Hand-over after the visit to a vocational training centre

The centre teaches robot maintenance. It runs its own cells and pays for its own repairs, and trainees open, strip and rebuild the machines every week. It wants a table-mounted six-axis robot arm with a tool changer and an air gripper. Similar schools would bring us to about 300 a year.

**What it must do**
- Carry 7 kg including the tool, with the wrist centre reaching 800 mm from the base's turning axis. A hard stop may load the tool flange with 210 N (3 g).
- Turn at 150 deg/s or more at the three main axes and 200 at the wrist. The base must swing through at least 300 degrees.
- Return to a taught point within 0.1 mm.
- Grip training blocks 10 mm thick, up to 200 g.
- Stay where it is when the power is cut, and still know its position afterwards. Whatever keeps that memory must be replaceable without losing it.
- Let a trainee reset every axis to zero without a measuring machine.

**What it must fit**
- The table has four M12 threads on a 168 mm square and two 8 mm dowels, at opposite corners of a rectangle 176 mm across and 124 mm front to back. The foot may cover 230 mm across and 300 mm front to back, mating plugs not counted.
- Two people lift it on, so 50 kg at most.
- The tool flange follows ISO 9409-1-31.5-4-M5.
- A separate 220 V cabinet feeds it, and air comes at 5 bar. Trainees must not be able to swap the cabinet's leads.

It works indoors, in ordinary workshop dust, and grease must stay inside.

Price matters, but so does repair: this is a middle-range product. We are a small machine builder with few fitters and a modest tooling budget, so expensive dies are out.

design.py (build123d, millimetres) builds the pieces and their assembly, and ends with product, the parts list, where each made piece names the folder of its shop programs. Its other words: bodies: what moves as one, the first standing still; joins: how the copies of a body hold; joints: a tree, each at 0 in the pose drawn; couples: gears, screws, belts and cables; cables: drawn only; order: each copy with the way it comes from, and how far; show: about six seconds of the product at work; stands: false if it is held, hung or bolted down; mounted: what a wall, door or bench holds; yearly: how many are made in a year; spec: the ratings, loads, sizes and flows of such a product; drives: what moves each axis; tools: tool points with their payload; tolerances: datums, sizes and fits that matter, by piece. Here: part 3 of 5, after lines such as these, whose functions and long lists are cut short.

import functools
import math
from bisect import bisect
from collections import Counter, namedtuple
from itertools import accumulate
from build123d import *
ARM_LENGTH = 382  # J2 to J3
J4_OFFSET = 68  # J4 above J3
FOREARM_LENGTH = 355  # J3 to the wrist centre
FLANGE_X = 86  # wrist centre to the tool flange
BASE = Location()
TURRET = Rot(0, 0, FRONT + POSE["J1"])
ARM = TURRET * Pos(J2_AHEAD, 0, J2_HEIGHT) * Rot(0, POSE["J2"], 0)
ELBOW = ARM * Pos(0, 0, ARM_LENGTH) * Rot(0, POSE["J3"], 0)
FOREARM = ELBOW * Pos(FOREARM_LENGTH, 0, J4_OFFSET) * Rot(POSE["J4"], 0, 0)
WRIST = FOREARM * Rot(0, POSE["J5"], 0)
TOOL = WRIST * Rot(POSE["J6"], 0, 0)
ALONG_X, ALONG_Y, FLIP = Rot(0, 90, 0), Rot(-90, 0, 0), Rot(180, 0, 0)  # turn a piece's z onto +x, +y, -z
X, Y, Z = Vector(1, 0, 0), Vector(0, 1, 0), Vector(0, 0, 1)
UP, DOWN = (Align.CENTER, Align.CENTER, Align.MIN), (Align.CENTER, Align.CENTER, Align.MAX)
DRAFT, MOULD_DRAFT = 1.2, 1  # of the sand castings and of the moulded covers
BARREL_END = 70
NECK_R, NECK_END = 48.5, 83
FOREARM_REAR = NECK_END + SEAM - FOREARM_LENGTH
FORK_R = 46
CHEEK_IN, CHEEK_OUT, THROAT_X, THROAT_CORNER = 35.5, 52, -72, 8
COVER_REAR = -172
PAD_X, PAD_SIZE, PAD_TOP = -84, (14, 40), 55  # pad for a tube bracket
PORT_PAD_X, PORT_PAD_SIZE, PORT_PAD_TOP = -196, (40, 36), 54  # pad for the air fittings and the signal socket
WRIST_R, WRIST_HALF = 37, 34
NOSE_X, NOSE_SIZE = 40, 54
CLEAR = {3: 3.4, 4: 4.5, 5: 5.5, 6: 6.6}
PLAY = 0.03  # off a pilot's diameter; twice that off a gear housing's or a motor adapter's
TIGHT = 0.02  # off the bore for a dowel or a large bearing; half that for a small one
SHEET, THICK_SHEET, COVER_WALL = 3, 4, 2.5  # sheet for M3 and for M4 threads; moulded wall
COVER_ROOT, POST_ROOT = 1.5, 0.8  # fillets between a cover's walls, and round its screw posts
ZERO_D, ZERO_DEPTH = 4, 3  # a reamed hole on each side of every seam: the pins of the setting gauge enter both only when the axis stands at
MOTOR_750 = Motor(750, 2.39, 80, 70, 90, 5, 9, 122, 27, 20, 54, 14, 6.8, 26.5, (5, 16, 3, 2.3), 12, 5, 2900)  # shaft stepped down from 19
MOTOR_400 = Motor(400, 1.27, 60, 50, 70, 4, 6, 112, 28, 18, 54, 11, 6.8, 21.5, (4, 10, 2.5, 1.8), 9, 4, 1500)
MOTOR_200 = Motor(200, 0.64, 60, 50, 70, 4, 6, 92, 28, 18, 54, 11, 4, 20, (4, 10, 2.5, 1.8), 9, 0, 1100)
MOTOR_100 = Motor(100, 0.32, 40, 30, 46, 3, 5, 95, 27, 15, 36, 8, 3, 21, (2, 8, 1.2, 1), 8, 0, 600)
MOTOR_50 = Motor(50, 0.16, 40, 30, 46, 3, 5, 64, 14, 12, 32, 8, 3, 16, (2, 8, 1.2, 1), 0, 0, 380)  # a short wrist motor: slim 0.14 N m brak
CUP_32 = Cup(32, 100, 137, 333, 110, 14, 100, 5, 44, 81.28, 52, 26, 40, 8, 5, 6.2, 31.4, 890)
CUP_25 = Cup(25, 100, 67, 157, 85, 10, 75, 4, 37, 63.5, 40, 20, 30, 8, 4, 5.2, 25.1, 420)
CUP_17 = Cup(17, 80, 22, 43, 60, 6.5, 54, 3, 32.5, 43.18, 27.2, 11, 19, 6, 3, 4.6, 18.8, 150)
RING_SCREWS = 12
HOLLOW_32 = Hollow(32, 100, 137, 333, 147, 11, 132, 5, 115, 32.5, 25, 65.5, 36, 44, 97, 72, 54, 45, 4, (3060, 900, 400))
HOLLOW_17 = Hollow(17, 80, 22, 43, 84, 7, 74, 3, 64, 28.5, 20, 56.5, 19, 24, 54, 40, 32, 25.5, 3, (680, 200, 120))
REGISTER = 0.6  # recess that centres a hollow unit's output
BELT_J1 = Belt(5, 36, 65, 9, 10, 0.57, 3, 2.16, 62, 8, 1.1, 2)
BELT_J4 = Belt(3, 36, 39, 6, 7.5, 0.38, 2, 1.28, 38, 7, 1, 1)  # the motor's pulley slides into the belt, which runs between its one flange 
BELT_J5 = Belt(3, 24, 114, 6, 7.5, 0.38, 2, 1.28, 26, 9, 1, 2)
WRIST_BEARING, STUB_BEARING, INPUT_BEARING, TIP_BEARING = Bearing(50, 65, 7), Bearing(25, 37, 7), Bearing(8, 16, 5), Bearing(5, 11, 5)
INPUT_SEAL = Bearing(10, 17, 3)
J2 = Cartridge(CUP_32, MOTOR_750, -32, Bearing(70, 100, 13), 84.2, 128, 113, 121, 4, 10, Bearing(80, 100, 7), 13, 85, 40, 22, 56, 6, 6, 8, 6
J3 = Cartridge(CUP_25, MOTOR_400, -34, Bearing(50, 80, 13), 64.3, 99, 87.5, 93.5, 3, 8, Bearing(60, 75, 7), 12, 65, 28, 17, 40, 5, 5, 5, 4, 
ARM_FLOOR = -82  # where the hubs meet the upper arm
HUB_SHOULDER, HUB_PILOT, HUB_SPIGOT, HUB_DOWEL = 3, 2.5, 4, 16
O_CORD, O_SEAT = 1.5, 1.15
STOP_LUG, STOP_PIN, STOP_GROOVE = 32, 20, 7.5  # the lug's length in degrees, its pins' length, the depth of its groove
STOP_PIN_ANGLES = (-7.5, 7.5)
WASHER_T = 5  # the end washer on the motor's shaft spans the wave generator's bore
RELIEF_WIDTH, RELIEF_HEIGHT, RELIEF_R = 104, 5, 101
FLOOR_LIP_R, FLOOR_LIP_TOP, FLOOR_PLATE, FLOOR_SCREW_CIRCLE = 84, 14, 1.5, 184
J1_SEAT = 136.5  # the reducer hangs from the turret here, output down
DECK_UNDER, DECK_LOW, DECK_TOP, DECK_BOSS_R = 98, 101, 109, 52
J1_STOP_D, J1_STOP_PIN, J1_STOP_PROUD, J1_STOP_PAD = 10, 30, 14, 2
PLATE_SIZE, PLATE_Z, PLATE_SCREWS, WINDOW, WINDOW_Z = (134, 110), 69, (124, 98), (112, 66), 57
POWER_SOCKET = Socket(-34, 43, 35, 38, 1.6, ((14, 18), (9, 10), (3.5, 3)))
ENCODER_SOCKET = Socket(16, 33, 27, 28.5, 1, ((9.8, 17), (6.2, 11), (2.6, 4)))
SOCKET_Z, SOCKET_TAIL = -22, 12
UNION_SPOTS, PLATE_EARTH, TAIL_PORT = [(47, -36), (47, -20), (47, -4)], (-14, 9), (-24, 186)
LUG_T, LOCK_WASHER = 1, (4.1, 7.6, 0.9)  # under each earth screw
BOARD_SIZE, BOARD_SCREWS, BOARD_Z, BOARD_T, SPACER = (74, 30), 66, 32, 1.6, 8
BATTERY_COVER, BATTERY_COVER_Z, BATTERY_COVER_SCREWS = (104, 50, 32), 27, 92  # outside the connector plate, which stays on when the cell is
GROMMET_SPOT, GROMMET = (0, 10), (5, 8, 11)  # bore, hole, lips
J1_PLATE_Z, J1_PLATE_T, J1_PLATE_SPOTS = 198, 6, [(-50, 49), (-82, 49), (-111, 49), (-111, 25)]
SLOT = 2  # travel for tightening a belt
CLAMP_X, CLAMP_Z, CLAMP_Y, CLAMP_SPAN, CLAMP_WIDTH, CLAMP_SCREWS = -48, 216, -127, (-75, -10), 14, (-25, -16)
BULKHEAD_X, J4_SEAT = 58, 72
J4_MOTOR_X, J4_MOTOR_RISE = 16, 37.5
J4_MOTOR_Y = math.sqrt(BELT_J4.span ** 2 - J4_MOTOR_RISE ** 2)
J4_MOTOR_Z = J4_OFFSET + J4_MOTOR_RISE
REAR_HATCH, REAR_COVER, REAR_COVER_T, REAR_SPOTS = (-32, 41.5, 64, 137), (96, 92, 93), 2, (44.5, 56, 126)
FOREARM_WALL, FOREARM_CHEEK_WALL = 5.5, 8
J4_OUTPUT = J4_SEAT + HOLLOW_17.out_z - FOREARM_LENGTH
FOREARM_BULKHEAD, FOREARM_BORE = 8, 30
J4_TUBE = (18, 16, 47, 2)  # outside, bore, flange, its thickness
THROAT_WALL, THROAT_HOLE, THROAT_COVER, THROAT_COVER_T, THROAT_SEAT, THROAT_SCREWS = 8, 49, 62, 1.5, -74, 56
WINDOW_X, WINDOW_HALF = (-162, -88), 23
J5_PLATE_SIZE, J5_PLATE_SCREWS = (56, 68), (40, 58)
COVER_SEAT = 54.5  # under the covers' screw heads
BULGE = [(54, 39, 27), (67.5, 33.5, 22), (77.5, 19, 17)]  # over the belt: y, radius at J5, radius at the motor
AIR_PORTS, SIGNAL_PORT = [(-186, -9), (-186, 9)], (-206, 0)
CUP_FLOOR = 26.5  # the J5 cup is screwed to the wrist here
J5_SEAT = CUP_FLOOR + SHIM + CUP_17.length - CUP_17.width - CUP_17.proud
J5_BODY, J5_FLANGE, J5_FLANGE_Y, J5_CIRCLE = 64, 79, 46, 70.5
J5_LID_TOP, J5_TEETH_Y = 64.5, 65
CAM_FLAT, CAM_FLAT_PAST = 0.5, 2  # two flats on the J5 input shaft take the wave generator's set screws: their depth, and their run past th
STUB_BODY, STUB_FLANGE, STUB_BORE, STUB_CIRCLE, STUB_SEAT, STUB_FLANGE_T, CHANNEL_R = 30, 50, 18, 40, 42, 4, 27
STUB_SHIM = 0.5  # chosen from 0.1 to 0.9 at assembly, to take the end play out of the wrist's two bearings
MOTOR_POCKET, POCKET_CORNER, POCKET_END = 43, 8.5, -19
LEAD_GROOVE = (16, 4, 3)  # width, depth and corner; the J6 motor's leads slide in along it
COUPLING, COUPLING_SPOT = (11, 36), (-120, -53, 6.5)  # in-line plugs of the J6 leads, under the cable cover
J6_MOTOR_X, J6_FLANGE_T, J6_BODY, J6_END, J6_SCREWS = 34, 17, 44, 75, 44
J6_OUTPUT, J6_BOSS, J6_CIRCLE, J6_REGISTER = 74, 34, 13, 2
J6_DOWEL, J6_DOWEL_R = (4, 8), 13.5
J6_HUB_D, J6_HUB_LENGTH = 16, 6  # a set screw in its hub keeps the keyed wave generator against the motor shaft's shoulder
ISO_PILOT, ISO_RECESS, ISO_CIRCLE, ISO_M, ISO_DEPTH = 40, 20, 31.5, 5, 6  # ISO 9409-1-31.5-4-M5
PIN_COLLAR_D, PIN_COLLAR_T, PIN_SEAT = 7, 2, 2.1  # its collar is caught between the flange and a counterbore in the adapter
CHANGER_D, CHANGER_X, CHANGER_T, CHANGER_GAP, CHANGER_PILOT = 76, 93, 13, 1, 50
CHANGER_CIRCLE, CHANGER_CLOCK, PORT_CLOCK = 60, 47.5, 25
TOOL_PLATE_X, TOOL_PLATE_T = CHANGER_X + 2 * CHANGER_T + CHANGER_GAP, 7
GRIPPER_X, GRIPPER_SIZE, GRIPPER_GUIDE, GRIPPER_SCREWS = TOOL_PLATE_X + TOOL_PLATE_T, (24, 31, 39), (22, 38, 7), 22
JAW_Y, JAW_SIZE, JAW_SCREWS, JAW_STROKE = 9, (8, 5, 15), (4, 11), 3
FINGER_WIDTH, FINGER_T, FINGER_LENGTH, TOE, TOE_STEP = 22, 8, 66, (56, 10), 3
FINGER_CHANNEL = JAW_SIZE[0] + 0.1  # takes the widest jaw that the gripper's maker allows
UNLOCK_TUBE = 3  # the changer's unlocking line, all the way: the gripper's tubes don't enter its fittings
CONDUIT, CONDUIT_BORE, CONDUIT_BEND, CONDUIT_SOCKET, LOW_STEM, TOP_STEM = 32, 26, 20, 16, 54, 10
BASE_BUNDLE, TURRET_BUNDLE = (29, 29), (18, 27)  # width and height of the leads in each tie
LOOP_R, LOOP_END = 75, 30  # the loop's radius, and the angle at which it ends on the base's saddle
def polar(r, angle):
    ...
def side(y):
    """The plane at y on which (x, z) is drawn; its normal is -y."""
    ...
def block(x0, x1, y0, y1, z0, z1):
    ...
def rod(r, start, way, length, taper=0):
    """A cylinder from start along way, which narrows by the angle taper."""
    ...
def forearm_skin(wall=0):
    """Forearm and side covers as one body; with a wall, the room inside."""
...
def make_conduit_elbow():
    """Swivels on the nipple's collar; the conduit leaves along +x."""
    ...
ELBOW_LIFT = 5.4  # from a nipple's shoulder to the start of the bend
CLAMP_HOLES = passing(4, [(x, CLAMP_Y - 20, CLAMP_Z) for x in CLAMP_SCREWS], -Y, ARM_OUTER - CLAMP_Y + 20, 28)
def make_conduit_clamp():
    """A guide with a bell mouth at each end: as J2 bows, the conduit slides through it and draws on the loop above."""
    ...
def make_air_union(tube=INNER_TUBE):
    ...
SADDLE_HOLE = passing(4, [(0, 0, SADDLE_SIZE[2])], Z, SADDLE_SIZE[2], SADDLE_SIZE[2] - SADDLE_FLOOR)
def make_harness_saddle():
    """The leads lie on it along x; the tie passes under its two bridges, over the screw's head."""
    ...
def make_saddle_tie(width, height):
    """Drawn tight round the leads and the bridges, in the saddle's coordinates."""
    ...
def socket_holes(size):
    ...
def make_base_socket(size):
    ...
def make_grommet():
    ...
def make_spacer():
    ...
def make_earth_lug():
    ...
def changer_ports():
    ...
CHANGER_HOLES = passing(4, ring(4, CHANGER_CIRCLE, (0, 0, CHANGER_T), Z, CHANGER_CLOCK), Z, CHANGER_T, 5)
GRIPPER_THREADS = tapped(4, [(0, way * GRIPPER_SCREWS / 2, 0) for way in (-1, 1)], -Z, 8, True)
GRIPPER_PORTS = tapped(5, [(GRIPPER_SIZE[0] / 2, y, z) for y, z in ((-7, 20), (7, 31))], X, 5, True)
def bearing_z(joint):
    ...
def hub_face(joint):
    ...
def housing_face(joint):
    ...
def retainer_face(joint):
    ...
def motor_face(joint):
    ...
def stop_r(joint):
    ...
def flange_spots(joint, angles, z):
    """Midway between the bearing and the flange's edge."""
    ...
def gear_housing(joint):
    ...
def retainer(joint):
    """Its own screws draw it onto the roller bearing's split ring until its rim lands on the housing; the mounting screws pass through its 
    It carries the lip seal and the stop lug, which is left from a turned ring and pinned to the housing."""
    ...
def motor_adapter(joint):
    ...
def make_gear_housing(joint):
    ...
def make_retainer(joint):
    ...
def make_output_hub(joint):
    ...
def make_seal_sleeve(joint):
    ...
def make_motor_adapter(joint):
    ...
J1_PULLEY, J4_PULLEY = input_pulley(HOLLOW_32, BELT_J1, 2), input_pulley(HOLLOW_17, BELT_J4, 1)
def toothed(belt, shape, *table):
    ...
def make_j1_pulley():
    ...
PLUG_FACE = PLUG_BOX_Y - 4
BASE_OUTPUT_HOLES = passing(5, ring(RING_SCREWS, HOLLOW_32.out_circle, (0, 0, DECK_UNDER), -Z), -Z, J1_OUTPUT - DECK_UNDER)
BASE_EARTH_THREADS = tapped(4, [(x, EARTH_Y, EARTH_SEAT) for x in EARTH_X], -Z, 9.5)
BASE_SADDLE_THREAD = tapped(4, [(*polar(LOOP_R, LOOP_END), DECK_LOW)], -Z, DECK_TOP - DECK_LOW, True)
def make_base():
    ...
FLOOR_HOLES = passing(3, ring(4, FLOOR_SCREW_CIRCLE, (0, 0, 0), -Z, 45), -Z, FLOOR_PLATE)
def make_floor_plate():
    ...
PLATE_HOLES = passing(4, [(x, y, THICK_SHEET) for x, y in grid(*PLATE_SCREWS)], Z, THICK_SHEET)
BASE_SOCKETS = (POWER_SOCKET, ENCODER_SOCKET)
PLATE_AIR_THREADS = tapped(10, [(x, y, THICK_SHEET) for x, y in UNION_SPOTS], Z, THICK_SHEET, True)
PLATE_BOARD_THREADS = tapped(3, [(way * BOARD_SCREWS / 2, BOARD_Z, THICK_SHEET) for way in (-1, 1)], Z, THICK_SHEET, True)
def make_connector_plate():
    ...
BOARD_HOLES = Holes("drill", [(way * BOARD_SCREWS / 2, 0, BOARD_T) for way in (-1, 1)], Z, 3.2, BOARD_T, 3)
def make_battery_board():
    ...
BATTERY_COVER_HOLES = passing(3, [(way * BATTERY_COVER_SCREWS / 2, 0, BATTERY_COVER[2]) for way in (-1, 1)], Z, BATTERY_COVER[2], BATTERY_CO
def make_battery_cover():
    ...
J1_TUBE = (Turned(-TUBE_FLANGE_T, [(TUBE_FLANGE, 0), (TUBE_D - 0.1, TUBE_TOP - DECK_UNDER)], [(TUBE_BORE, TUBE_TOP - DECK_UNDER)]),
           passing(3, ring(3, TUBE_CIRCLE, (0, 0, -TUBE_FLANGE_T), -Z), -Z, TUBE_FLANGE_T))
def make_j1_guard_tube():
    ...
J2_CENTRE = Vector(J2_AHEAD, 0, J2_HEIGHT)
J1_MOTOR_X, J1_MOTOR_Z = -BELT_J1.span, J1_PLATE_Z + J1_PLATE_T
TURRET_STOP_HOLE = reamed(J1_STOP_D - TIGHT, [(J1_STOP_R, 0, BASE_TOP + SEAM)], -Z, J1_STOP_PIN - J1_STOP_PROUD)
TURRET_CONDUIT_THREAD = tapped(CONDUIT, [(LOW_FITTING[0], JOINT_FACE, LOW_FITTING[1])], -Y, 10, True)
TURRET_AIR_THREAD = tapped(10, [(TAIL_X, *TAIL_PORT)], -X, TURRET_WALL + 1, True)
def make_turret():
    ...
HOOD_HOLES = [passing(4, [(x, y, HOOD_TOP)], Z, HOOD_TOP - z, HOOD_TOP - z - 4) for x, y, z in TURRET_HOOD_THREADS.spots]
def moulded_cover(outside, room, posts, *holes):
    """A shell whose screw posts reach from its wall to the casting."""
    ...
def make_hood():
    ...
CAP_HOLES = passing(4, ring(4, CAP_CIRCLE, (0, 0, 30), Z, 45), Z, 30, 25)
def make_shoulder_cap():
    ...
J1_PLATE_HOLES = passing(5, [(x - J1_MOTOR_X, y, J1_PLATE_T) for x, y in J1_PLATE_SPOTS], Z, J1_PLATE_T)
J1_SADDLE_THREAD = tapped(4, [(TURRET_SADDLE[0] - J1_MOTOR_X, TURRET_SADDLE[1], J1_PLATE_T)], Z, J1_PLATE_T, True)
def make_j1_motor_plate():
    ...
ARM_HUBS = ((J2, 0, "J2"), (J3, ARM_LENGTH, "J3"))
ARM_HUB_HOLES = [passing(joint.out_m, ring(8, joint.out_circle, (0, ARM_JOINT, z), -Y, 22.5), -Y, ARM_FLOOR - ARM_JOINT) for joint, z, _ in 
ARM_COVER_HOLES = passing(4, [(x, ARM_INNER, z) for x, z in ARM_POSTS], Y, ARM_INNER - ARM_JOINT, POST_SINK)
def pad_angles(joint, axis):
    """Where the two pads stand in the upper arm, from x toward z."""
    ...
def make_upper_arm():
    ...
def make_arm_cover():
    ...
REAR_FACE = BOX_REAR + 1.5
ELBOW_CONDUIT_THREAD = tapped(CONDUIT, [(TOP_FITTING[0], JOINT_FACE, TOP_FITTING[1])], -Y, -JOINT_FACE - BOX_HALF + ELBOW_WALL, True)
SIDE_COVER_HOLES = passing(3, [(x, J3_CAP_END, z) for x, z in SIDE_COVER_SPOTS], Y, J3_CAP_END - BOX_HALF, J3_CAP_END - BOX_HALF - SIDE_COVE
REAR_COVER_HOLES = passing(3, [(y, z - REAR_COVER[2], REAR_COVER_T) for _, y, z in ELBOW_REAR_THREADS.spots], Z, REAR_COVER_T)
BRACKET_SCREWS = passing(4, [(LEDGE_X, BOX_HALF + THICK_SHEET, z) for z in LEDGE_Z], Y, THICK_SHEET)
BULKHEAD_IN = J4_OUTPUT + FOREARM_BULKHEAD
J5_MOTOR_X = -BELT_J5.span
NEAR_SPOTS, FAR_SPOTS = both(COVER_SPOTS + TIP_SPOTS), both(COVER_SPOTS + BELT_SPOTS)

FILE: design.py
FOREARM_J4_HOLES = passing(3, ring(RING_SCREWS, HOLLOW_17.out_circle, (J4_OUTPUT, 0, 0), -X), -X, FOREARM_BULKHEAD)
FOREARM_NEAR_THREADS = tapped(3, [(x, -CHEEK_OUT, z) for x, z in NEAR_SPOTS], -Y, 6.3)
FOREARM_FAR_THREADS = tapped(3, [(x, CHEEK_OUT, z) for x, z in FAR_SPOTS], Y, 6.3)
FOREARM_PLATE_THREADS = tapped(3, [(J5_MOTOR_X + x, CHEEK_OUT, z) for x, z in grid(*J5_PLATE_SCREWS)], Y, FOREARM_CHEEK_WALL, True)
FOREARM_J5_THREADS = tapped(3, ring(8, J5_CIRCLE, (0, J5_FLANGE_Y, 0), Y, 22.5), Y, J5_FLANGE_Y - CHEEK_IN, True)
FOREARM_STUB_THREADS = tapped(3, ring(4, STUB_CIRCLE, (0, -STUB_SEAT, 0), -Y, 45), -Y, STUB_SEAT - CHEEK_IN, True)
FOREARM_THROAT_THREADS = tapped(3, [(THROAT_SEAT, 0, way * THROAT_SCREWS / 2) for way in (-1, 1)], X, THROAT_WALL - THROAT_X + THROAT_SEAT, True)
FOREARM_AIR_THREADS = tapped(10, [(x, y, PORT_PAD_TOP) for x, y in AIR_PORTS], Z, 10, True)
FOREARM_SIGNAL_THREAD = tapped(10, [(*SIGNAL_PORT, PORT_PAD_TOP)], Z, 10, True)
FOREARM_PAD_THREADS = tapped(3, [(PAD_X, way * 12, PAD_TOP) for way in (-1, 1)], Z, 5)
FOREARM_ZERO_HOLES = [zero_hole((FOREARM_REAR + 6, -NECK_R - 0.5, 0), -Y), zero_hole((0, -CHEEK_IN - 6, -FORK_R), -Z, ZERO_DEPTH + 1.5)]
J4_RECESS = HOLLOW_17.body + 4


@functools.cache
def forearm_outside():
    with BuildPart() as forearm:
        add(forearm_skin())
        for x, size, top in ((PAD_X, PAD_SIZE, PAD_TOP), (PORT_PAD_X, PORT_PAD_SIZE, PORT_PAD_TOP)):
            with BuildSketch(Plane.XY.offset(top)):
                with Locations((x, 0)):
                    RectangleRounded(*size, 3)
            extrude(amount=-8, taper=-8)
        cut(fork_gap())
    return forearm.part


@functools.cache
def forearm_room():
    """The bay for the J5 motor and the leads, with a window in each side and a hole in the throat."""
    inner = CHEEK_OUT - FOREARM_CHEEK_WALL
    with BuildPart() as room:
        add(forearm_skin(FOREARM_WALL))
        add(block(BULKHEAD_IN, THROAT_X - THROAT_WALL, -inner, inner, -60, 60), mode=Mode.INTERSECT)
        with BuildSketch(side(0)):
            with Locations((sum(WINDOW_X) / 2, 0)):
                RectangleRounded(WINDOW_X[1] - WINDOW_X[0], 2 * WINDOW_HALF, 4)
        extrude(amount=CHEEK_OUT + 20, both=True)
        add(rod(THROAT_HOLE / 2, (THROAT_X - THROAT_WALL - 1, 0, 0), X, THROAT_WALL + 14))
    return room.part


def make_forearm():
    with BuildPart() as forearm:
        add(forearm_outside())
        cut(forearm_room())
        cut(block(COVER_REAR, 60, CHEEK_OUT, 90, -70, 70), block(COVER_REAR, 60, -90, -CHEEK_OUT, -70, 70))
        cut(rod(J4_RECESS / 2, (J4_OUTPUT - REGISTER, 0, 0), -X, 12), rod(HOLLOW_17.out_d / 2, (J4_OUTPUT, 0, 0), -X, 2), rod(FOREARM_BORE / 2, (J4_OUTPUT, 0, 0), X, FOREARM_BULKHEAD))
        cut(rod(J5_BODY / 2, (0, 0, 0), Y, CHEEK_OUT), rod(J5_FLANGE / 2 + 0.25, (0, J5_FLANGE_Y, 0), Y, 10), rod(STUB_BODY / 2, (0, 0, 0), -Y, CHEEK_OUT))
        with BuildSketch(side(-STUB_SEAT)):  # channel for the J6 leads
            with Locations((WINDOW_X[1] / 2, 0)):
                SlotCenterToCenter(-WINDOW_X[1], CHANNEL_R)
            Circle(CHANNEL_R)
        extrude(amount=CHEEK_OUT - STUB_SEAT, mode=Mode.SUBTRACT)
        cut(rod(THROAT_COVER / 2 + 0.5, (THROAT_SEAT, 0, 0), X, 8))
        drill(FOREARM_J4_HOLES, FOREARM_NEAR_THREADS, FOREARM_FAR_THREADS, FOREARM_PLATE_THREADS, FOREARM_J5_THREADS, FOREARM_STUB_THREADS,
              FOREARM_THROAT_THREADS, FOREARM_AIR_THREADS, FOREARM_SIGNAL_THREAD, FOREARM_PAD_THREADS, *FOREARM_ZERO_HOLES)
    return forearm.part


def cover_holes(spots, way):
    return passing(3, [(x, way * 80, z) for x, z in spots], Y * way, 80 - CHEEK_OUT, 80 - COVER_SEAT)


NEAR_COVER_HOLES, FAR_COVER_HOLES = cover_holes(NEAR_SPOTS, -1), cover_holes(FAR_SPOTS, 1)


def belt_bulge(inset=0):
    def outline(y, big, small):
        lean = math.degrees(math.asin((big - small) / BELT_J5.span))
        on = lambda x, r, angle: Vector(x + polar(r, angle)[0], y, polar(r, angle)[1])
        a, b, c, d = on(0, big, 90 + lean), on(0, big, -90 - lean), on(J5_MOTOR_X, small, -90 - lean), on(J5_MOTOR_X, small, 90 + lean)
        return Wire([Edge.make_three_point_arc(a, on(0, big, 0), b), Edge.make_line(b, c), Edge.make_three_point_arc(c, on(J5_MOTOR_X, small, 180), d), Edge.make_line(d, a)])
    return Solid.make_loft([outline(y - inset, big - inset, small - inset) for y, big, small in BULGE], ruled=True)


def cover_body(way, belt, inset=0):
    with BuildPart() as body:
        with BuildSketch(Plane((COVER_REAR + 0.4 + inset, way * (CHEEK_OUT - inset), 0), x_dir=X, z_dir=Y * way)):
            Rectangle(250, 150, align=(Align.MIN, Align.CENTER))
        extrude(amount=30, taper=MOULD_DRAFT)
        add(forearm_skin(inset), mode=Mode.INTERSECT)
        if inset:
            fillet([e for e in body.faces().sort_by(Axis.X)[0].edges() if abs(e.center().Y) > CHEEK_OUT], COVER_ROOT)
        if belt:
            add(belt_bulge(inset))
            fillet(body.faces().sort_by(Axis.Y)[-1].edges() if inset else body.edges(Select.NEW), COVER_ROOT)
    return body.part


def cover_room(way, belt, holes):
    """The inside of a side cover, round its screw posts."""
    with BuildPart() as room:
        add(cover_body(way, belt, COVER_WALL))
        cut(*[rod(4.5, (x, way * CHEEK_OUT, z), holes.way, 20, -MOULD_DRAFT) for x, _, z in holes.spots])
        fillet([e for e in room.edges(Select.NEW) if abs(e.center().Y) > CHEEK_OUT + 1], POST_ROOT)
    return room.part


def make_cable_cover():
    return moulded_cover(cover_body(-1, False), cover_room(-1, False, NEAR_COVER_HOLES), [], NEAR_COVER_HOLES)


def make_belt_cover():
    return moulded_cover(cover_body(1, True), cover_room(1, True, FAR_COVER_HOLES), [], FAR_COVER_HOLES)


THROAT_HOLES = passing(3, ring(2, THROAT_SCREWS, (0, 0, THROAT_COVER_T)), Z, THROAT_COVER_T)


def make_throat_cover():
    with BuildPart() as cover:
        Cylinder(THROAT_COVER / 2, THROAT_COVER_T, align=UP)
        drill(THROAT_HOLES)
    return cover.part


# z = 0 on the forearm's bulkhead, into which the tube is pressed; it leads the forearm onto the reducer, and ends beyond the pulley's screws, in the motor bracket
# Its flange is the washer under the heads of the J4 output screws
J4_TUBE_END = J4_MOTOR_X + 1 - FOREARM_LENGTH - BULKHEAD_IN
J4_GUARD = (Turned(J4_TUBE_END, [(J4_TUBE[0], -5), (FOREARM_BORE + 2 * TIGHT, 0), (J4_TUBE[2], J4_TUBE[3])], [(J4_TUBE[1], J4_TUBE[3])], 0.3),
            passing(3, ring(RING_SCREWS, HOLLOW_17.out_circle, (0, 0, J4_TUBE[3])), Z, J4_TUBE[3]))


def make_j4_guard_tube():
    return turned(*J4_GUARD)


J5_PLATE_HOLES = passing(3, [(x, y, SHEET) for x, y in grid(*J5_PLATE_SCREWS)], Z, SHEET)
J5_PLATE_THREADS = motor_threads(MOTOR_100, (0, 0, SHEET), Z, SHEET, True)


def j5_plate_outline():
    with BuildSketch() as outline:
        RectangleRounded(*J5_PLATE_SIZE, 5)
        Circle(MOTOR_100.pilot / 2 + 0.1, mode=Mode.SUBTRACT)
        with Locations(*grid(*J5_PLATE_SCREWS)):
            SlotCenterToCenter(SLOT, CLEAR[3], mode=Mode.SUBTRACT)
    return outline.sketch


def make_j5_motor_plate():
    with BuildPart() as plate:
        extrude(j5_plate_outline(), amount=SHEET)
        drill(J5_PLATE_THREADS)
    return plate.part


# ---------------------------------------------------------------- wrist; the turned pieces' z is the distance from the middle of the fork
BEARING_Y = WRIST_HALF - WRIST_BEARING.width
J5_LID_Z = J5_SEAT + CUP_17.width
J5_RIM = J5_LID_Z + 2.5
J5_O_RING = 45
INPUT_BEARING_Z = J5_LID_TOP - INPUT_SEAL.width - 0.9 - INPUT_BEARING.width
TIP_BEARING_Z = CUP_FLOOR - TIP_BEARING.width / 2

J5_HOUSING = (Turned(BEARING_Y, [(WRIST_BEARING.bore, WRIST_HALF), (54, CHEEK_IN), (J5_BODY - 2 * PLAY, J5_FLANGE_Y), (J5_FLANGE, CHEEK_OUT), (J5_BODY, J5_RIM)], [(45, J5_SEAT), (CUP_17.od, J5_RIM)]),
              passing(3, ring(8, J5_CIRCLE, (0, 0, CHEEK_OUT), Z, 22.5), Z, CHEEK_OUT - J5_FLANGE_Y, 3.2),
              tapped(3, ring(RING_SCREWS, CUP_17.circle, (0, 0, J5_SEAT)), Z, 7.5))
J5_LID = (Turned(J5_LID_Z, [(CUP_17.od - PLAY, J5_LID_Z + 3), (47, J5_LID_TOP)],
                 [(J5_O_RING + 2 * O_CORD + 0.2, J5_LID_Z + O_SEAT), (INPUT_BEARING.od - TIGHT / 2, INPUT_BEARING_Z + INPUT_BEARING.width),
                  (14, J5_LID_TOP - INPUT_SEAL.width), (INPUT_SEAL.od, J5_LID_TOP)], 0.3),
          passing(3, ring(RING_SCREWS, CUP_17.circle, (0, 0, J5_LID_Z + 3)), Z, 3))
J5_SHAFT = Turned(TIP_BEARING_Z, [(TIP_BEARING.bore - TIGHT / 2, TIP_BEARING_Z + TIP_BEARING.width), (6.5, TIP_BEARING_Z + 12), (INPUT_BEARING.bore, INPUT_BEARING_Z + INPUT_BEARING.width),
                                  (INPUT_SEAL.bore, J5_TEETH_Y), (2 * tip_radius(BELT_J5), J5_TEETH_Y + BELT_J5.face)], (), 0.3)
CAM_FLAT_R, CAM_FLAT_END = INPUT_BEARING.bore / 2 - CAM_FLAT, J5_SEAT - CUP_17.proud / 2 + CAM_FLAT_PAST
STUB_AXLE = (Turned(BEARING_Y, [(STUB_BEARING.bore, WRIST_HALF + STUB_SHIM), (28, CHEEK_IN), (STUB_BODY - PLAY, STUB_SEAT), (STUB_FLANGE, STUB_SEAT + STUB_FLANGE_T)], [(STUB_BORE, STUB_SEAT + STUB_FLANGE_T)]),
             passing(3, ring(4, STUB_CIRCLE, (0, 0, STUB_SEAT + STUB_FLANGE_T), Z, 45), Z, STUB_FLANGE_T))


def make_j5_gear_housing():
    return turned(*J5_HOUSING)


def make_j5_bearing_lid():
    return turned(*J5_LID)


def make_j5_input_shaft():
    with BuildPart() as shaft:
        add(toothed(BELT_J5, J5_SHAFT))
        with BuildSketch(Plane.XY.offset(CAM_FLAT_END)):
            with PolarLocations(CAM_FLAT_R, 2, angular_range=180):
                Rectangle(2 * CAM_FLAT, INPUT_BEARING.bore, align=(Align.MIN, Align.CENTER))
        extrude(amount=J5_SHAFT.start - CAM_FLAT_END, mode=Mode.SUBTRACT)
    return shaft.part


def make_stub_axle():
    return turned(*STUB_AXLE)


WRIST_CUP_THREADS = tapped(3, ring(CUP_17.boss_n, CUP_17.boss_circle, (0, CUP_FLOOR, 0), Y), Y, CUP_FLOOR - MOTOR_POCKET / 2, True)
WRIST_NOSE_THREADS = tapped(4, [(NOSE_X, y, z) for y, z in grid(J6_SCREWS, J6_SCREWS)], X, 9)
WRIST_TIP_RELIEF = Holes("drill", [(0, CUP_FLOOR, 0)], Y, 8, CUP_FLOOR - TIP_BEARING_Z + 1)  # blind, so that the grease stays out of the J6 motor's pocket

WRIST_ZERO_HOLES = [zero_hole((0, 5 - WRIST_HALF, -WRIST_R), -Z), *(zero_hole((NOSE_X - 5, y, NOSE_SIZE / 2), Z, d=3) for y in (-6, 6))]  # the J6 gauge stands in the two on the nose
WRIST_RELIEF, LEAD_HOLE = 60, 33
ENCODER_POCKET = (MOTOR_50.cap + 1, J6_MOTOR_X - MOTOR_50.length - 0.5)  # diameter and floor
WRIST_SEAT, STUB_SEAT_D, TIP_SEAT = WRIST_BEARING.od - 2 * TIGHT, STUB_BEARING.od - TIGHT, TIP_BEARING.od - TIGHT / 2


def wrist_profile(y=0):
    with BuildSketch(side(y)) as profile:
        Circle(WRIST_R)
        with Locations((NOSE_X / 2, 0)):
            Rectangle(NOSE_X, NOSE_SIZE)
        fillet([v for v in profile.vertices() if 0 < v.X < WRIST_R and abs(v.Y) > 1], 10)
    return profile.sketch


def lead_groove():
    width, depth, corner = LEAD_GROOVE
    with BuildSketch(Plane.YZ.offset(LEAD_HOLE / 2 - corner)) as groove:
        with Locations((-MOTOR_POCKET / 2, 0)):
            RectangleRounded(2 * depth, width, corner)
    return groove.sketch


def make_wrist_body():
    with BuildPart() as wrist:
        extrude(wrist_profile(), amount=NOSE_SIZE / 2, both=True)
        add(rod(WRIST_R, (0, -WRIST_HALF, 0), Y, 2 * WRIST_HALF))
        with BuildSketch(Plane.YZ.offset(POCKET_END)):
            RectangleRounded(MOTOR_POCKET, MOTOR_POCKET, POCKET_CORNER)
        extrude(amount=NOSE_X - POCKET_END, mode=Mode.SUBTRACT)
        extrude(lead_groove(), amount=NOSE_X, mode=Mode.SUBTRACT)
        cut(rod(ENCODER_POCKET[0] / 2, (ENCODER_POCKET[1], 0, 0), X, NOSE_X))
        cut(rod(WRIST_SEAT / 2, (0, BEARING_Y, 0), Y, 10), rod(WRIST_RELIEF / 2, (0, CUP_FLOOR, 0), Y, 10), rod(TIP_SEAT / 2, (0, TIP_BEARING_Z, 0), Y, 10))
        cut(rod(STUB_SEAT_D / 2, (0, -BEARING_Y, 0), -Y, 10), rod(LEAD_HOLE / 2, (0, 0, 0), -Y, 30))
        drill(WRIST_CUP_THREADS, WRIST_NOSE_THREADS, WRIST_TIP_RELIEF, *WRIST_ZERO_HOLES)
    return wrist.part


# ---------------------------------------------------------------- tool flange and tool; z = 0 on the face toward the robot
# The flange's screw heads lie under the ISO recess; a dowel in its back carries the torque, and sets the ISO pin hole to the J6 zero
FLANGE_T = FLANGE_X - J6_OUTPUT
FLANGE_WEB = FLANGE_T - ISO_DEPTH - 3
TOOL_FLANGE = (Turned(-J6_REGISTER, [(ISO_PILOT - 0.02, FLANGE_T)], [(J6_BOSS, 0), (6, FLANGE_WEB), (ISO_RECESS, FLANGE_T)], 0.3),
               passing(3, ring(6, J6_CIRCLE, (0, 0, FLANGE_WEB), Z, 0), Z, FLANGE_WEB),
               tapped(ISO_M, ring(4, ISO_CIRCLE, (0, 0, FLANGE_T), Z, 45), Z, 8), reamed(ISO_M + TIGHT / 2, [(ISO_CIRCLE / 2, 0, FLANGE_T)], Z, ISO_DEPTH),
               reamed(J6_DOWEL[0] + TIGHT / 2, [(0, J6_DOWEL_R, 0)], -Z, J6_DOWEL[1] / 2), zero_hole((-ISO_PILOT / 2, 0, FLANGE_T / 2 - 1), -X, d=3))
ADAPTER_T = CHANGER_X - FLANGE_X  # its collar is stepped down, to clear the forearm with J5 at either end
CHANGER_ADAPTER = (Turned(-3, [(CHANGER_D - 8, 0), (CHANGER_D, ADAPTER_T), (CHANGER_PILOT - PLAY, ADAPTER_T + 2)], [(ISO_PILOT, 0), (16, ADAPTER_T + 2)]),
                   passing(ISO_M, ring(4, ISO_CIRCLE, (0, 0, ADAPTER_T + 2), Z, 45), Z, ADAPTER_T + 2, 5.5),
                   tapped(4, ring(4, CHANGER_CIRCLE, (0, 0, ADAPTER_T), Z, CHANGER_CLOCK), Z, ADAPTER_T + 3, True),
                   reamed(ISO_M - TIGHT, [(ISO_CIRCLE / 2, 0, 0)], -Z, ADAPTER_T + 2, True)._replace(sink=PIN_SEAT, wide=PIN_COLLAR_D + 0.5))
TOOL_PLATE = (Turned(-2, [(CHANGER_PILOT - PLAY, 0), (CHANGER_D, TOOL_PLATE_T)]),
              passing(4, ring(4, CHANGER_CIRCLE, (0, 0, TOOL_PLATE_T), Z, CHANGER_CLOCK), Z, TOOL_PLATE_T, 3),
              passing(4, [(x, y, -2) for x, y, _ in GRIPPER_THREADS.spots], -Z, TOOL_PLATE_T + 2, 4.5))
FINGER_HOLES = passing(3, [(0, z, FINGER_T) for z in JAW_SCREWS], Z, FINGER_T, 3)
FINGER_TIP_THREADS = tapped(3, [(x, FINGER_LENGTH - TOE[1] - 6, FINGER_T) for x in (-5, 5)], Z, FINGER_T, True)


def make_tool_flange():
    return turned(*TOOL_FLANGE)


def make_changer_adapter():
    return turned(*CHANGER_ADAPTER)


def make_tool_plate():
    return turned(*TOOL_PLATE)


def finger_outline():
    """The finger lies on its jaw face, z = 0, and points along y."""
    with BuildSketch() as outline:
        with Locations((0, FINGER_LENGTH / 2)):
            Rectangle(FINGER_WIDTH, FINGER_LENGTH)
        with Locations((0, FINGER_LENGTH - TOE[1] / 2)):
            Rectangle(*TOE)
        fillet([v for v in outline.vertices() if abs(v.X) < TOE[0] / 2 - 1 and v.Y > 1], 4.5)
        fillet([v for v in outline.vertices() if abs(v.X) > TOE[0] / 2 - 1 or v.Y < 1], 2)
    return outline.sketch


def make_finger():
    with BuildPart() as finger:
        extrude(finger_outline(), amount=FINGER_T)
        extrude(finger_outline(), amount=-TOE_STEP)
        cut(block(-TOE[0], TOE[0], JAW_SIZE[2], FINGER_LENGTH - TOE[1], -TOE_STEP, 0))
        cut(block(-FINGER_CHANNEL / 2, FINGER_CHANNEL / 2, -1, JAW_SIZE[2], -TOE_STEP, 0))  # this channel fits the jaw, and holds the finger straight
        drill(FINGER_HOLES, FINGER_TIP_THREADS)
    return finger.part


# ---------------------------------------------------------------- where the pieces stand
def frame(origin, x, z):
    return Plane(origin, x_dir=x, z_dir=z).location


def at(place, point=(0, 0, 0)):
    return [round(v, 3) for v in (place * Pos(Vector(point))).position]


def along(place, way=Z):
    return [round(v, 6) for v in (place * Pos(Vector(way).normalized())).position - place.position]


def on_holes(place, holes):
    return [place * Plane(Vector(spot) - holes.way * holes.sink, z_dir=holes.way).location for spot in holes.spots]


FLOOR = Pos(0, 0, RELIEF_HEIGHT - FLOOR_PLATE)
PANEL = frame((0, PLUG_FACE, PLATE_Z), -X, Y)
SOCKETS = [PANEL * Pos(size.x, SOCKET_Z, THICK_SHEET) for size in BASE_SOCKETS]
BOARD, BOARD_COVER = PANEL * Pos(0, BOARD_Z, THICK_SHEET + SPACER), PANEL * Pos(0, BATTERY_COVER_Z, THICK_SHEET)
EARTHS = [*(Pos(spot) * Rot(0, 180, 0) for spot in BASE_EARTH_THREADS.spots), PANEL * Pos(*PLATE_EARTH, 0) * FLIP]
J1_GUARD = Pos(0, 0, DECK_UNDER)

J1_UNIT, J1_UNIT_OUT = [link * Pos(0, 0, J1_SEAT) * FLIP for link in (TURRET, BASE)]
J1_INPUT = TURRET * Pos(0, 0, J1_SEAT - input_end(HOLLOW_32))
J1_MOTOR = TURRET * Pos(J1_MOTOR_X, 0, J1_MOTOR_Z)
J1_PLATE = J1_MOTOR * Pos(0, 0, -J1_PLATE_T)
SADDLES = [frame(BASE_SADDLE_THREAD.spots[0], (*polar(1, LOOP_END + 90), 0), -Z), J1_PLATE * Pos(J1_SADDLE_THREAD.spots[0])]
J1_STOP = TURRET * Pos(TURRET_STOP_HOLE.spots[0]) * Pos(0, 0, -J1_STOP_PROUD)
CAP = TURRET * Pos(J2_CENTRE + Y * BARREL_END) * ALONG_Y

J2_GEAR, J2_OUT = TURRET * Pos(J2_CENTRE + Y * J2.y) * ALONG_Y, ARM * Pos(0, J2.y, 0) * ALONG_Y
J3_GEAR, J3_OUT = ELBOW * Pos(0, J3.y, 0) * ALONG_Y, ARM * Pos(0, J3.y, ARM_LENGTH) * ALONG_Y
J2_ROTOR, J3_ROTOR = J2_GEAR * Pos(0, 0, motor_face(J2)), J3_GEAR * Pos(0, 0, motor_face(J3))
J2_MOTOR, J3_MOTOR = J2_ROTOR * Rot(0, 0, 180), J3_ROTOR * Rot(0, 0, 180)  # plugs to the rear

J4_BELT_WAY = Vector(0, J4_MOTOR_Y, J4_MOTOR_RISE)
J4_UNIT, J4_UNIT_OUT = ELBOW * Pos(J4_SEAT, 0, J4_OFFSET) * ALONG_X, FOREARM * Pos(J4_SEAT - FOREARM_LENGTH, 0, 0) * ALONG_X
J4_SHAFT = ELBOW * frame((J4_SEAT, 0, J4_OFFSET), J4_BELT_WAY, X)
J4_INPUT = J4_SHAFT * Pos(0, 0, input_end(HOLLOW_17)) * FLIP
J4_MOTOR, J4_ROTOR = [ELBOW * frame((J4_MOTOR_X, J4_MOTOR_Y, J4_MOTOR_Z), way, -X) for way in (-Y, -J4_BELT_WAY)]
REAR = ELBOW * frame((REAR_FACE, 0, REAR_COVER[2]), -Y, -X)

J4_TUBE_PLACE = FOREARM * Pos(BULKHEAD_IN, 0, 0) * ALONG_X
THROAT = FOREARM * Pos(THROAT_SEAT, 0, 0) * ALONG_X
SIGNAL = FOREARM * Pos(*SIGNAL_PORT, PORT_PAD_TOP)
INNER_PLUG = SIGNAL * Pos(0, 0, -6) * FLIP
FAR_AXLE, NEAR_AXLE = FOREARM * ALONG_Y, FOREARM * ALONG_Y * FLIP
J5_GEAR, J5_OUT = FAR_AXLE * Pos(0, 0, J5_SEAT), WRIST * ALONG_Y * Pos(0, 0, J5_SEAT)
J5_CAM = FAR_AXLE * Pos(0, 0, J5_LID_Z) * FLIP
COUPLINGS = [FOREARM * Pos(*COUPLING_SPOT[:2], way * COUPLING_SPOT[2]) * ALONG_X for way in (-1, 1)]
J5_PLATE = FOREARM * Pos(J5_MOTOR_X, CHEEK_OUT, 0) * ALONG_Y
J5_ROTOR = J5_PLATE * FLIP
J5_MOTOR = J5_ROTOR * Rot(0, 0, 180)

J6_MOTOR, J6_OUT = [link * Pos(J6_MOTOR_X, 0, 0) * Rot(0, -90, 0) for link in (WRIST, TOOL)]
FLANGE, ADAPTER, MASTER, TOOL_HALF, HAND_PLATE, GRIPPER = [
    TOOL * Pos(x, 0, 0) * ALONG_X for x in (J6_OUTPUT, FLANGE_X, CHANGER_X, CHANGER_X + CHANGER_T + CHANGER_GAP, TOOL_PLATE_X, GRIPPER_X)]
JAWS = [GRIPPER * Pos(0, 0, GRIPPER_SIZE[2] + GRIPPER_GUIDE[2]) * Rot(0, 0, turn) for turn in (0, 180)]
FINGERS = [jaw * frame((0, JAW_Y, 1), -X, Y) for jaw in JAWS]

LOW_NIPPLE = TURRET * frame(TURRET_CONDUIT_THREAD.spots[0], (0.62, 0, 0.78), -Y)
TOP_NIPPLE = ELBOW * frame(ELBOW_CONDUIT_THREAD.spots[0], (-0.9, 0, -0.43), -Y)
LOW_ELBOW, TOP_ELBOW = LOW_NIPPLE * Pos(0, 0, LOW_STEM + ELBOW_LIFT), TOP_NIPPLE * Pos(0, 0, TOP_STEM + ELBOW_LIFT)


def port_elbow(half, k, way):
    port = changer_ports()[k]
    return half * frame(port.spots[0], way, port.way)


TAIL_ELBOW, FOREARM_STUDS = TURRET * frame(TURRET_AIR_THREAD.spots[0], -Y, -X), on_holes(FOREARM, FOREARM_AIR_THREADS)
# The elbows on the changer's robot half lie along its rim, where they clear the forearm with J5 at either end
AIR_ELBOWS = [port_elbow(MASTER, 3, Z + changer_ports()[5].way), *[port_elbow(MASTER, k, changer_ports()[k - 2].way) for k in (7, 0)],
              *[port_elbow(TOOL_HALF, k, Z) for k in (7, 0)]]
AIR_STUDS = on_holes(GRIPPER, GRIPPER_PORTS)
AIR_UNIONS = on_holes(PANEL, PLATE_AIR_THREADS)


def stop_pins(place, joint):
    return [place * Pos(spot) for spot in flange_spots(joint, STOP_PIN_ANGLES, housing_face(joint) - STOP_PIN / 2)]


def stop_pads(joint, z, axis):
    return [ARM * Pos(x, ARM_FLOOR - STOP_GROOVE, z + rise) * ALONG_Y for x, rise in (polar(stop_r(joint), angle) for angle in pad_angles(joint, axis))]


def hub_dowel(place, joint):
    return place * Pos(joint.out_circle / 2, 0, hub_face(joint) - HUB_DOWEL / 2)


def cartridge_screws(axis, joint, link, gear, out, motor, lengths):
    washer = passing(joint.motor.end_m, [(0, 0, -WASHER_T)], -Z, WASHER_T)
    sets = [("cup", "upper arm", out, cup_screws(joint.cup)), ("ring", link, gear, motor_adapter(joint)[1]), ("motor", link, motor, motor_holes(joint.motor)),
            ("shaft", f"{axis} rotor", gear, washer), ("retainer", link, gear, retainer(joint)[1]), ("mount", link, gear, gear_housing(joint)[1])]
    return {f"{axis} {name}": Screws(body, on_holes(place, holes), holes.m, length) for (name, body, place, holes), length in zip(sets, lengths)}


# ---------------------------------------------------------------- socket screws, set by set
Screws = namedtuple("Screws", "body places m length")
SCREWS = {name: Screws(body, on_holes(place, holes), holes.m, length) for name, body, place, holes, length in [
    ("floor plate", "base", FLOOR, FLOOR_HOLES, 6),
    ("connector plate", "base", PANEL, PLATE_HOLES, 10),
    ("power socket", "base", SOCKETS[0], socket_holes(POWER_SOCKET), 6),
    ("encoder socket", "base", SOCKETS[1], socket_holes(ENCODER_SOCKET), 6),
    ("base earth", "base", Pos(0, 0, -LUG_T - LOCK_WASHER[2]), BASE_EARTH_THREADS, 10),
    ("plate earth", "base", EARTHS[-1], passing(4, [(0, 0, LUG_T + LOCK_WASHER[2])], Z, LUG_T), 6),
    ("battery cover", "base", BOARD_COVER, BATTERY_COVER_HOLES, 6),
    ("board", "base", BOARD, BOARD_HOLES, 6),
    ("J1 output", "base", BASE, BASE_OUTPUT_HOLES, 20),
    ("J1 tube", "base", J1_GUARD, J1_TUBE[1], 10),
    ("J1 flange", "turret", J1_UNIT, flange_screws(HOLLOW_32), 20),
    ("J1 pulley", "J1 input", J1_INPUT, J1_PULLEY[1], 16),
    ("J1 motor", "turret", J1_MOTOR, motor_holes(MOTOR_750), 14),
    ("J1 plate", "turret", J1_PLATE, J1_PLATE_HOLES, 16),
    ("hood near", "turret", TURRET, HOOD_HOLES[0], 12),
    ("hood far", "turret", TURRET, HOOD_HOLES[1], 12),
    ("hood post", "turret", TURRET, HOOD_HOLES[2], 12),
    ("cap", "turret", CAP, CAP_HOLES, 12),
    ("J2 hub", "upper arm", ARM, ARM_HUB_HOLES[0], 25),
    ("J3 hub", "upper arm", ARM, ARM_HUB_HOLES[1], 25),
    ("arm cover", "upper arm", ARM, ARM_COVER_HOLES, 20),
    ("clamp", "upper arm", ARM, CLAMP_HOLES, 20),
    ("J4 flange", "elbow", J4_UNIT, flange_screws(HOLLOW_17), 12),
    ("J4 pulley", "J4 input", J4_INPUT, J4_PULLEY[1], 12),
    ("J4 motor", "elbow", J4_MOTOR, motor_holes(MOTOR_200), 10),
    ("J4 bracket", "elbow", ELBOW, BRACKET_SCREWS, 10),
    ("side cover", "elbow", ELBOW, SIDE_COVER_HOLES, 8),
    ("rear cover", "elbow", REAR, REAR_COVER_HOLES, 6),
    ("J4 output", "forearm", J4_TUBE_PLACE, J4_GUARD[1], 14),
    ("throat", "forearm", THROAT, THROAT_HOLES, 6),
    ("J5 motor", "forearm", J5_MOTOR, motor_holes(MOTOR_100), 8),
    ("J5 plate", "forearm", J5_PLATE, J5_PLATE_HOLES, 8),
    ("J5 housing", "forearm", FAR_AXLE, J5_HOUSING[1], 10),
    ("J5 lid", "forearm", FAR_AXLE, J5_LID[1], 16),
    ("stub axle", "forearm", NEAR_AXLE, STUB_AXLE[1], 10),
    ("cable cover", "forearm", FOREARM, NEAR_COVER_HOLES, 8),
    ("belt cover", "forearm", FOREARM, FAR_COVER_HOLES, 8),
    ("J5 cup", "wrist", J5_OUT, cup_screws(CUP_17), 8),
    ("J6 motor", "wrist", J6_MOTOR, motor_holes(MOTOR_50), 10),
    ("J6 unit", "wrist", J6_MOTOR, J6_SCREW_HOLES, 20),
    ("flange", "tool", FLANGE, TOOL_FLANGE[1], 8),
    ("adapter", "tool", ADAPTER, CHANGER_ADAPTER[1], 10),
    ("changer", "tool", MASTER, CHANGER_HOLES, 16),
    ("tool plate", "tool", HAND_PLATE, TOOL_PLATE[1], 12),
    ("gripper", "tool", HAND_PLATE, TOOL_PLATE[2], 10),
    ("left finger", "left jaw", FINGERS[0], FINGER_HOLES, 10),
    ("right finger", "right jaw", FINGERS[1], FINGER_HOLES, 10),
    ("base saddle", "base", SADDLES[0], SADDLE_HOLE, 10),
    ("turret saddle", "turret", SADDLES[1], SADDLE_HOLE, 10),
]}
SCREWS |= cartridge_screws("J2", J2, "turret", J2_GEAR, J2_OUT, J2_MOTOR, (16, 30, 16, 14, 16, 30))
SCREWS |= cartridge_screws("J3", J3, "elbow", J3_GEAR, J3_OUT, J3_MOTOR, (12, 25, 12, 12, 16, 25))
J1_GRUB, J4_GRUB, J5_GRUB = [on_holes(place, pulley_thread(belt, motor))[0] * Pos(0, 0, length - motor.shaft / 2) for place, belt, motor, length in (
    (J1_MOTOR, BELT_J1, MOTOR_750, 6), (J4_ROTOR, BELT_J4, MOTOR_200, 6), (J5_ROTOR, BELT_J5, MOTOR_100, 4))]
CAM_GRUBS = [on_holes(J5_CAM, holes)[0] * Pos(0, 0, 5 + CAM_FLAT_R - CUP_17.hub / 2) for holes in hub_threads(CUP_17)]
J6_GRUB = on_holes(J6_MOTOR, J6_HUB_THREAD)[0] * Pos(0, 0, 4 + (MOTOR_50.shaft - J6_HUB_D) / 2)

# ---------------------------------------------------------------- ways of the conduit and the air tubes
LINKS = {"base": BASE, "turret": TURRET, "upper arm": ARM, "elbow": ELBOW, "forearm": FOREARM, "wrist": WRIST, "tool": TOOL}


def run(body, *stops, place=None):
    """Stops of a cable on one link, each a point, or a point and a direction."""
    place = place or LINKS[body]
    return [(body, Vector(at(place, stop[0])), Vector(along(place, stop[1]))) if len(stop) == 2 else (body, Vector(at(place, stop)), None) for stop in stops]


def smooth(stops):
    """A stop without a direction takes it from its neighbours."""
    def between(a, b, c):
        return ((b - a).normalized() * (c - b).length + (c - b).normalized() * (b - a).length).normalized()
    return [(body, point, between(stops[k - 1][1], point, stops[k + 1][1]) if way is None else way) for k, (body, point, way) in enumerate(stops)]


def stations(stops, up):
    """A frame at each stop, z along the way; x starts toward up and is carried along without twist."""
    stops, frames = smooth(stops), []
    last = stops[0][2]
    up = (up - last * up.dot(last)).normalized()
    for body, point, way in stops:
        up, last = up - (last + way) * (up.dot(way) / (1 + last.dot(way))), way
        frames.append((body, Plane(point, x_dir=up, z_dir=way)))
    return frames


def beside(frames, slot):
    """The way of one lead in a bundle."""
    return [(body, plane.from_local_coords(slot), plane.z_dir) for body, plane in frames]


def cable(d, finish, *runs):
    return {"d": d, "finish": finish, "through": [[body, at(BASE, point), along(BASE, way)] for body, point, way in smooth(sum(runs, []))]}


def through_elbow(body, place):
    return run(body, ((0, 0, 0), Z), ((CONDUIT_BEND, 0, CONDUIT_BEND), X), ((CONDUIT_BEND + CONDUIT_SOCKET, 0, CONDUIT_BEND), X), place=place)


def backward(stops):
    return [(body, point, -way) for body, point, way in stops[::-1]]


def turned_by(place, way):
    return Vector(along(place, way))


LOW_BEND, TOP_BEND = through_elbow("turret", LOW_ELBOW), backward(through_elbow("conduit swivel", TOP_ELBOW))
# The conduit is 705 long. It needs 377 below its holder with J2 at 74 degrees and 326 above it with J3 at 70; what it has to spare bows away from the arm
CONDUIT_WAY = smooth(LOW_BEND[-1:] + run("turret", (-68, -134, 244), (-20, -160, 285))
                     + run("upper arm", (-37, -181, 47), (-41, -133, 177), ((CLAMP_X, CLAMP_Y, CLAMP_Z), (-0.1, 0, 1)), (-84, -113, 301), (-102, -107, 345))
                     + run("elbow", (-97, -100, -1)) + TOP_BEND[:1])
ON_CONDUIT = stations(CONDUIT_WAY, turned_by(TURRET, (-0.78, 0, 0.62)))
TUBE_REACH = (CONDUIT + UNLOCK_TUBE) / 2 + 0.3
BUNDLE = stations(run("forearm", ((-134, -15, 99), (1, -0.3, 0)), (-95, -52, 85), (-97, -81, 27), (-106, -82, -43), (-88, -72, -88), (-46, -55, -106))
                  + run("wrist", ((51, -50, -63), (0.85, -0.2, 0.5))), turned_by(FOREARM, Z))
J4_WAY = stations(run("elbow", ((-5, -27, 72), (-0.3, 0.7, -0.65)), ((1, -6, 66), (0.7, 0.7, 0)), ((FOREARM_LENGTH + BULKHEAD_IN + J4_TUBE_END, 0, J4_OFFSET), X))
                  + run("forearm", *(((BULKHEAD_IN + x, 0, 0), X) for x in (J4_TUBE[3], 10))), turned_by(ELBOW, Z))


def screws(m, length):
    return [place * make_screw(m, length) for group in SCREWS.values() if group[2:] == (m, length) for place in group.places]


if __name__ == "__main__":
    assembly = Compound(children=[
        BASE * make_base(),  # Base-1
        FLOOR * make_floor_plate(),  # Floor plate-1
        PANEL * make_connector_plate(),  # Connector plate-1
        SOCKETS[0] * make_base_socket(POWER_SOCKET),  # Base socket-1
        SOCKETS[1] * make_base_socket(ENCODER_SOCKET),  # Encoder socket-1
        *[place * make_air_union() for place in AIR_UNIONS[:2]],  # Air union
        AIR_UNIONS[2] * make_air_union(UNLOCK_TUBE),  # Unlock union-1
        *[place * make_spacer() for place in on_holes(PANEL, PLATE_BOARD_THREADS)],  # Spacer
        BOARD * make_battery_board(),  # Battery board-1
        BOARD_COVER * make_battery_cover(),  # Battery cover-1
        PANEL * Pos(*GROMMET_SPOT, 0) * make_grommet(),  # Grommet-1
        *[place * make_earth_lug() for place in EARTHS],  # Earth lug
        *[place * Pos(0, 0, LUG_T) * make_ring(*LOCK_WASHER) for place in EARTHS],  # Earth washer
        J1_GUARD * make_j1_guard_tube(),  # J1 guard tube-1

        TURRET * make_turret(),  # Turret-1
        TURRET * make_hood(),  # Hood-1
        CAP * make_shoulder_cap(),  # Shoulder cap-1
        J1_STOP * make_ring(0, J1_STOP_D, J1_STOP_PIN),  # J1 stop pin-1
        J1_STOP * make_j1_stop_pad(),  # J1 stop pad-1
        J1_UNIT * make_hollow_housing(HOLLOW_32),  # J1 reducer housing-1
        J1_UNIT_OUT * make_hollow_output(HOLLOW_32),  # J1 reducer output-1
        J1_UNIT * make_hollow_input(HOLLOW_32),  # J1 reducer input-1
        J1_INPUT * make_j1_pulley(),  # J1 input pulley-1
        J1_MOTOR * Pos(0, 0, belt_middle(BELT_J1, MOTOR_750)) * make_belt(BELT_J1),  # J1 belt-1
        J1_PLATE * make_j1_motor_plate(),  # J1 motor plate-1
        J1_MOTOR * make_motor_stator(MOTOR_750),  # J1 stator-1
        J1_MOTOR * make_motor_rotor(MOTOR_750),  # J1 rotor-1
        J1_MOTOR * make_motor_brake(MOTOR_750),  # J1 brake-1
        J1_MOTOR * make_motor_encoder(MOTOR_750),  # J1 encoder-1
        J1_MOTOR * make_key(MOTOR_750),  # J1 key-1
        J1_MOTOR * make_motor_pulley(BELT_J1, MOTOR_750),  # J1 motor pulley-1
        *[place * make_set_screw(4, 6) for place in (J1_GRUB, J4_GRUB)],  # Set screw M4x6

        *[place * make_harness_saddle() for place in SADDLES],  # Harness saddle
        SADDLES[0] * make_saddle_tie(*BASE_BUNDLE),  # Base harness tie-1
        SADDLES[1] * make_saddle_tie(*TURRET_BUNDLE),  # Turret harness tie-1

        J2_GEAR * make_gear_housing(J2),  # J2 gear housing-1
        J2_GEAR * make_retainer(J2),  # J2 retainer-1
        J2_GEAR * make_motor_adapter(J2),  # J2 motor adapter-1
        J2_OUT * make_output_hub(J2),  # J2 output hub-1
        J2_OUT * make_seal_sleeve(J2),  # J2 seal sleeve-1
        J2_GEAR * Pos(0, 0, bearing_z(J2)) * make_roller_ring(J2, True),  # J2 bearing outer ring-1
        J2_OUT * Pos(0, 0, bearing_z(J2)) * make_roller_ring(J2, False),  # J2 bearing inner ring-1
        J2_GEAR * Pos(0, 0, retainer_face(J2)) * make_shaft_seal(J2.seal),  # J2 lip seal-1
        J2_GEAR * Pos(0, 0, CUP_32.width + O_SEAT / 2) * make_o_ring(J2.o_ring),  # J2 O-ring-1
        J2_GEAR * make_circular_spline(CUP_32),  # J2 circular spline-1
        J2_OUT * make_flexspline(CUP_32),  # J2 flexspline-1
        J2_OUT * make_friction_shim(CUP_32),  # J2 friction shim-1
        J2_GEAR * make_wave_generator(CUP_32, MOTOR_750),  # J2 wave generator-1
        J2_GEAR * FLIP * make_ring(5.3, J2.washer, WASHER_T),  # J2 shaft washer-1
        J2_MOTOR * make_motor_stator(MOTOR_750),  # J2 stator-1
        J2_ROTOR * make_motor_rotor(MOTOR_750),  # J2 rotor-1
        J2_MOTOR * make_motor_brake(MOTOR_750),  # J2 brake-1
        J2_MOTOR * make_motor_encoder(MOTOR_750),  # J2 encoder-1
        J2_ROTOR * make_key(MOTOR_750),  # J2 key-1
        J2_OUT * Pos(0, 0, hub_face(J2) - HUB_SPIGOT) * make_hub_plug(J2),  # J2 hub plug-1
        hub_dowel(J2_OUT, J2) * make_ring(0, J2.dowel, HUB_DOWEL),  # J2 dowel-1
        *[place * make_ring(0, J2.stop_d, STOP_PIN) for place in stop_pins(J2_GEAR, J2)],  # J2 stop pin
        *[place * make_stop_pad(J2) for place in stop_pads(*ARM_HUBS[0])],  # J2 stop pad

        ARM * make_upper_arm(),  # Upper arm-1
        ARM * make_arm_cover(),  # Arm cover-1
        ARM * make_conduit_clamp(),  # Conduit clamp-1
        LOW_NIPPLE * make_conduit_nipple(LOW_STEM),  # Long conduit nipple-1
        TOP_NIPPLE * make_conduit_nipple(TOP_STEM),  # Short conduit nipple-1
        *[place * make_conduit_elbow() for place in (LOW_ELBOW, TOP_ELBOW)],  # Conduit elbow

        J3_GEAR * make_gear_housing(J3),  # J3 gear housing-1
        J3_GEAR * make_retainer(J3),  # J3 retainer-1
        J3_GEAR * make_motor_adapter(J3),  # J3 motor adapter-1
        J3_OUT * make_output_hub(J3),  # J3 output hub-1
        J3_OUT * make_seal_sleeve(J3),  # J3 seal sleeve-1
        J3_GEAR * Pos(0, 0, bearing_z(J3)) * make_roller_ring(J3, True),  # J3 bearing outer ring-1
        J3_OUT * Pos(0, 0, bearing_z(J3)) * make_roller_ring(J3, False),  # J3 bearing inner ring-1
        J3_GEAR * Pos(0, 0, retainer_face(J3)) * make_shaft_seal(J3.seal),  # J3 lip seal-1
        J3_GEAR * Pos(0, 0, CUP_25.width + O_SEAT / 2) * make_o_ring(J3.o_ring),  # J3 O-ring-1
        J3_GEAR * make_circular_spline(CUP_25),  # J3 circular spline-1
        J3_OUT * make_flexspline(CUP_25),  # J3 flexspline-1
        J3_OUT * make_friction_shim(CUP_25),  # J3 friction shim-1
        J3_GEAR * make_wave_generator(CUP_25, MOTOR_400),  # J3 wave generator-1
        J3_GEAR * FLIP * make_ring(4.3, J3.washer, WASHER_T),  # J3 shaft washer-1
        J3_MOTOR * make_motor_stator(MOTOR_400),  # J3 stator-1
        J3_ROTOR * make_motor_rotor(MOTOR_400),  # J3 rotor-1
        J3_MOTOR * make_motor_brake(MOTOR_400),  # J3 brake-1
        J3_MOTOR * make_motor_encoder(MOTOR_400),  # J3 encoder-1
        J3_ROTOR * make_key(MOTOR_400),  # J3 key-1
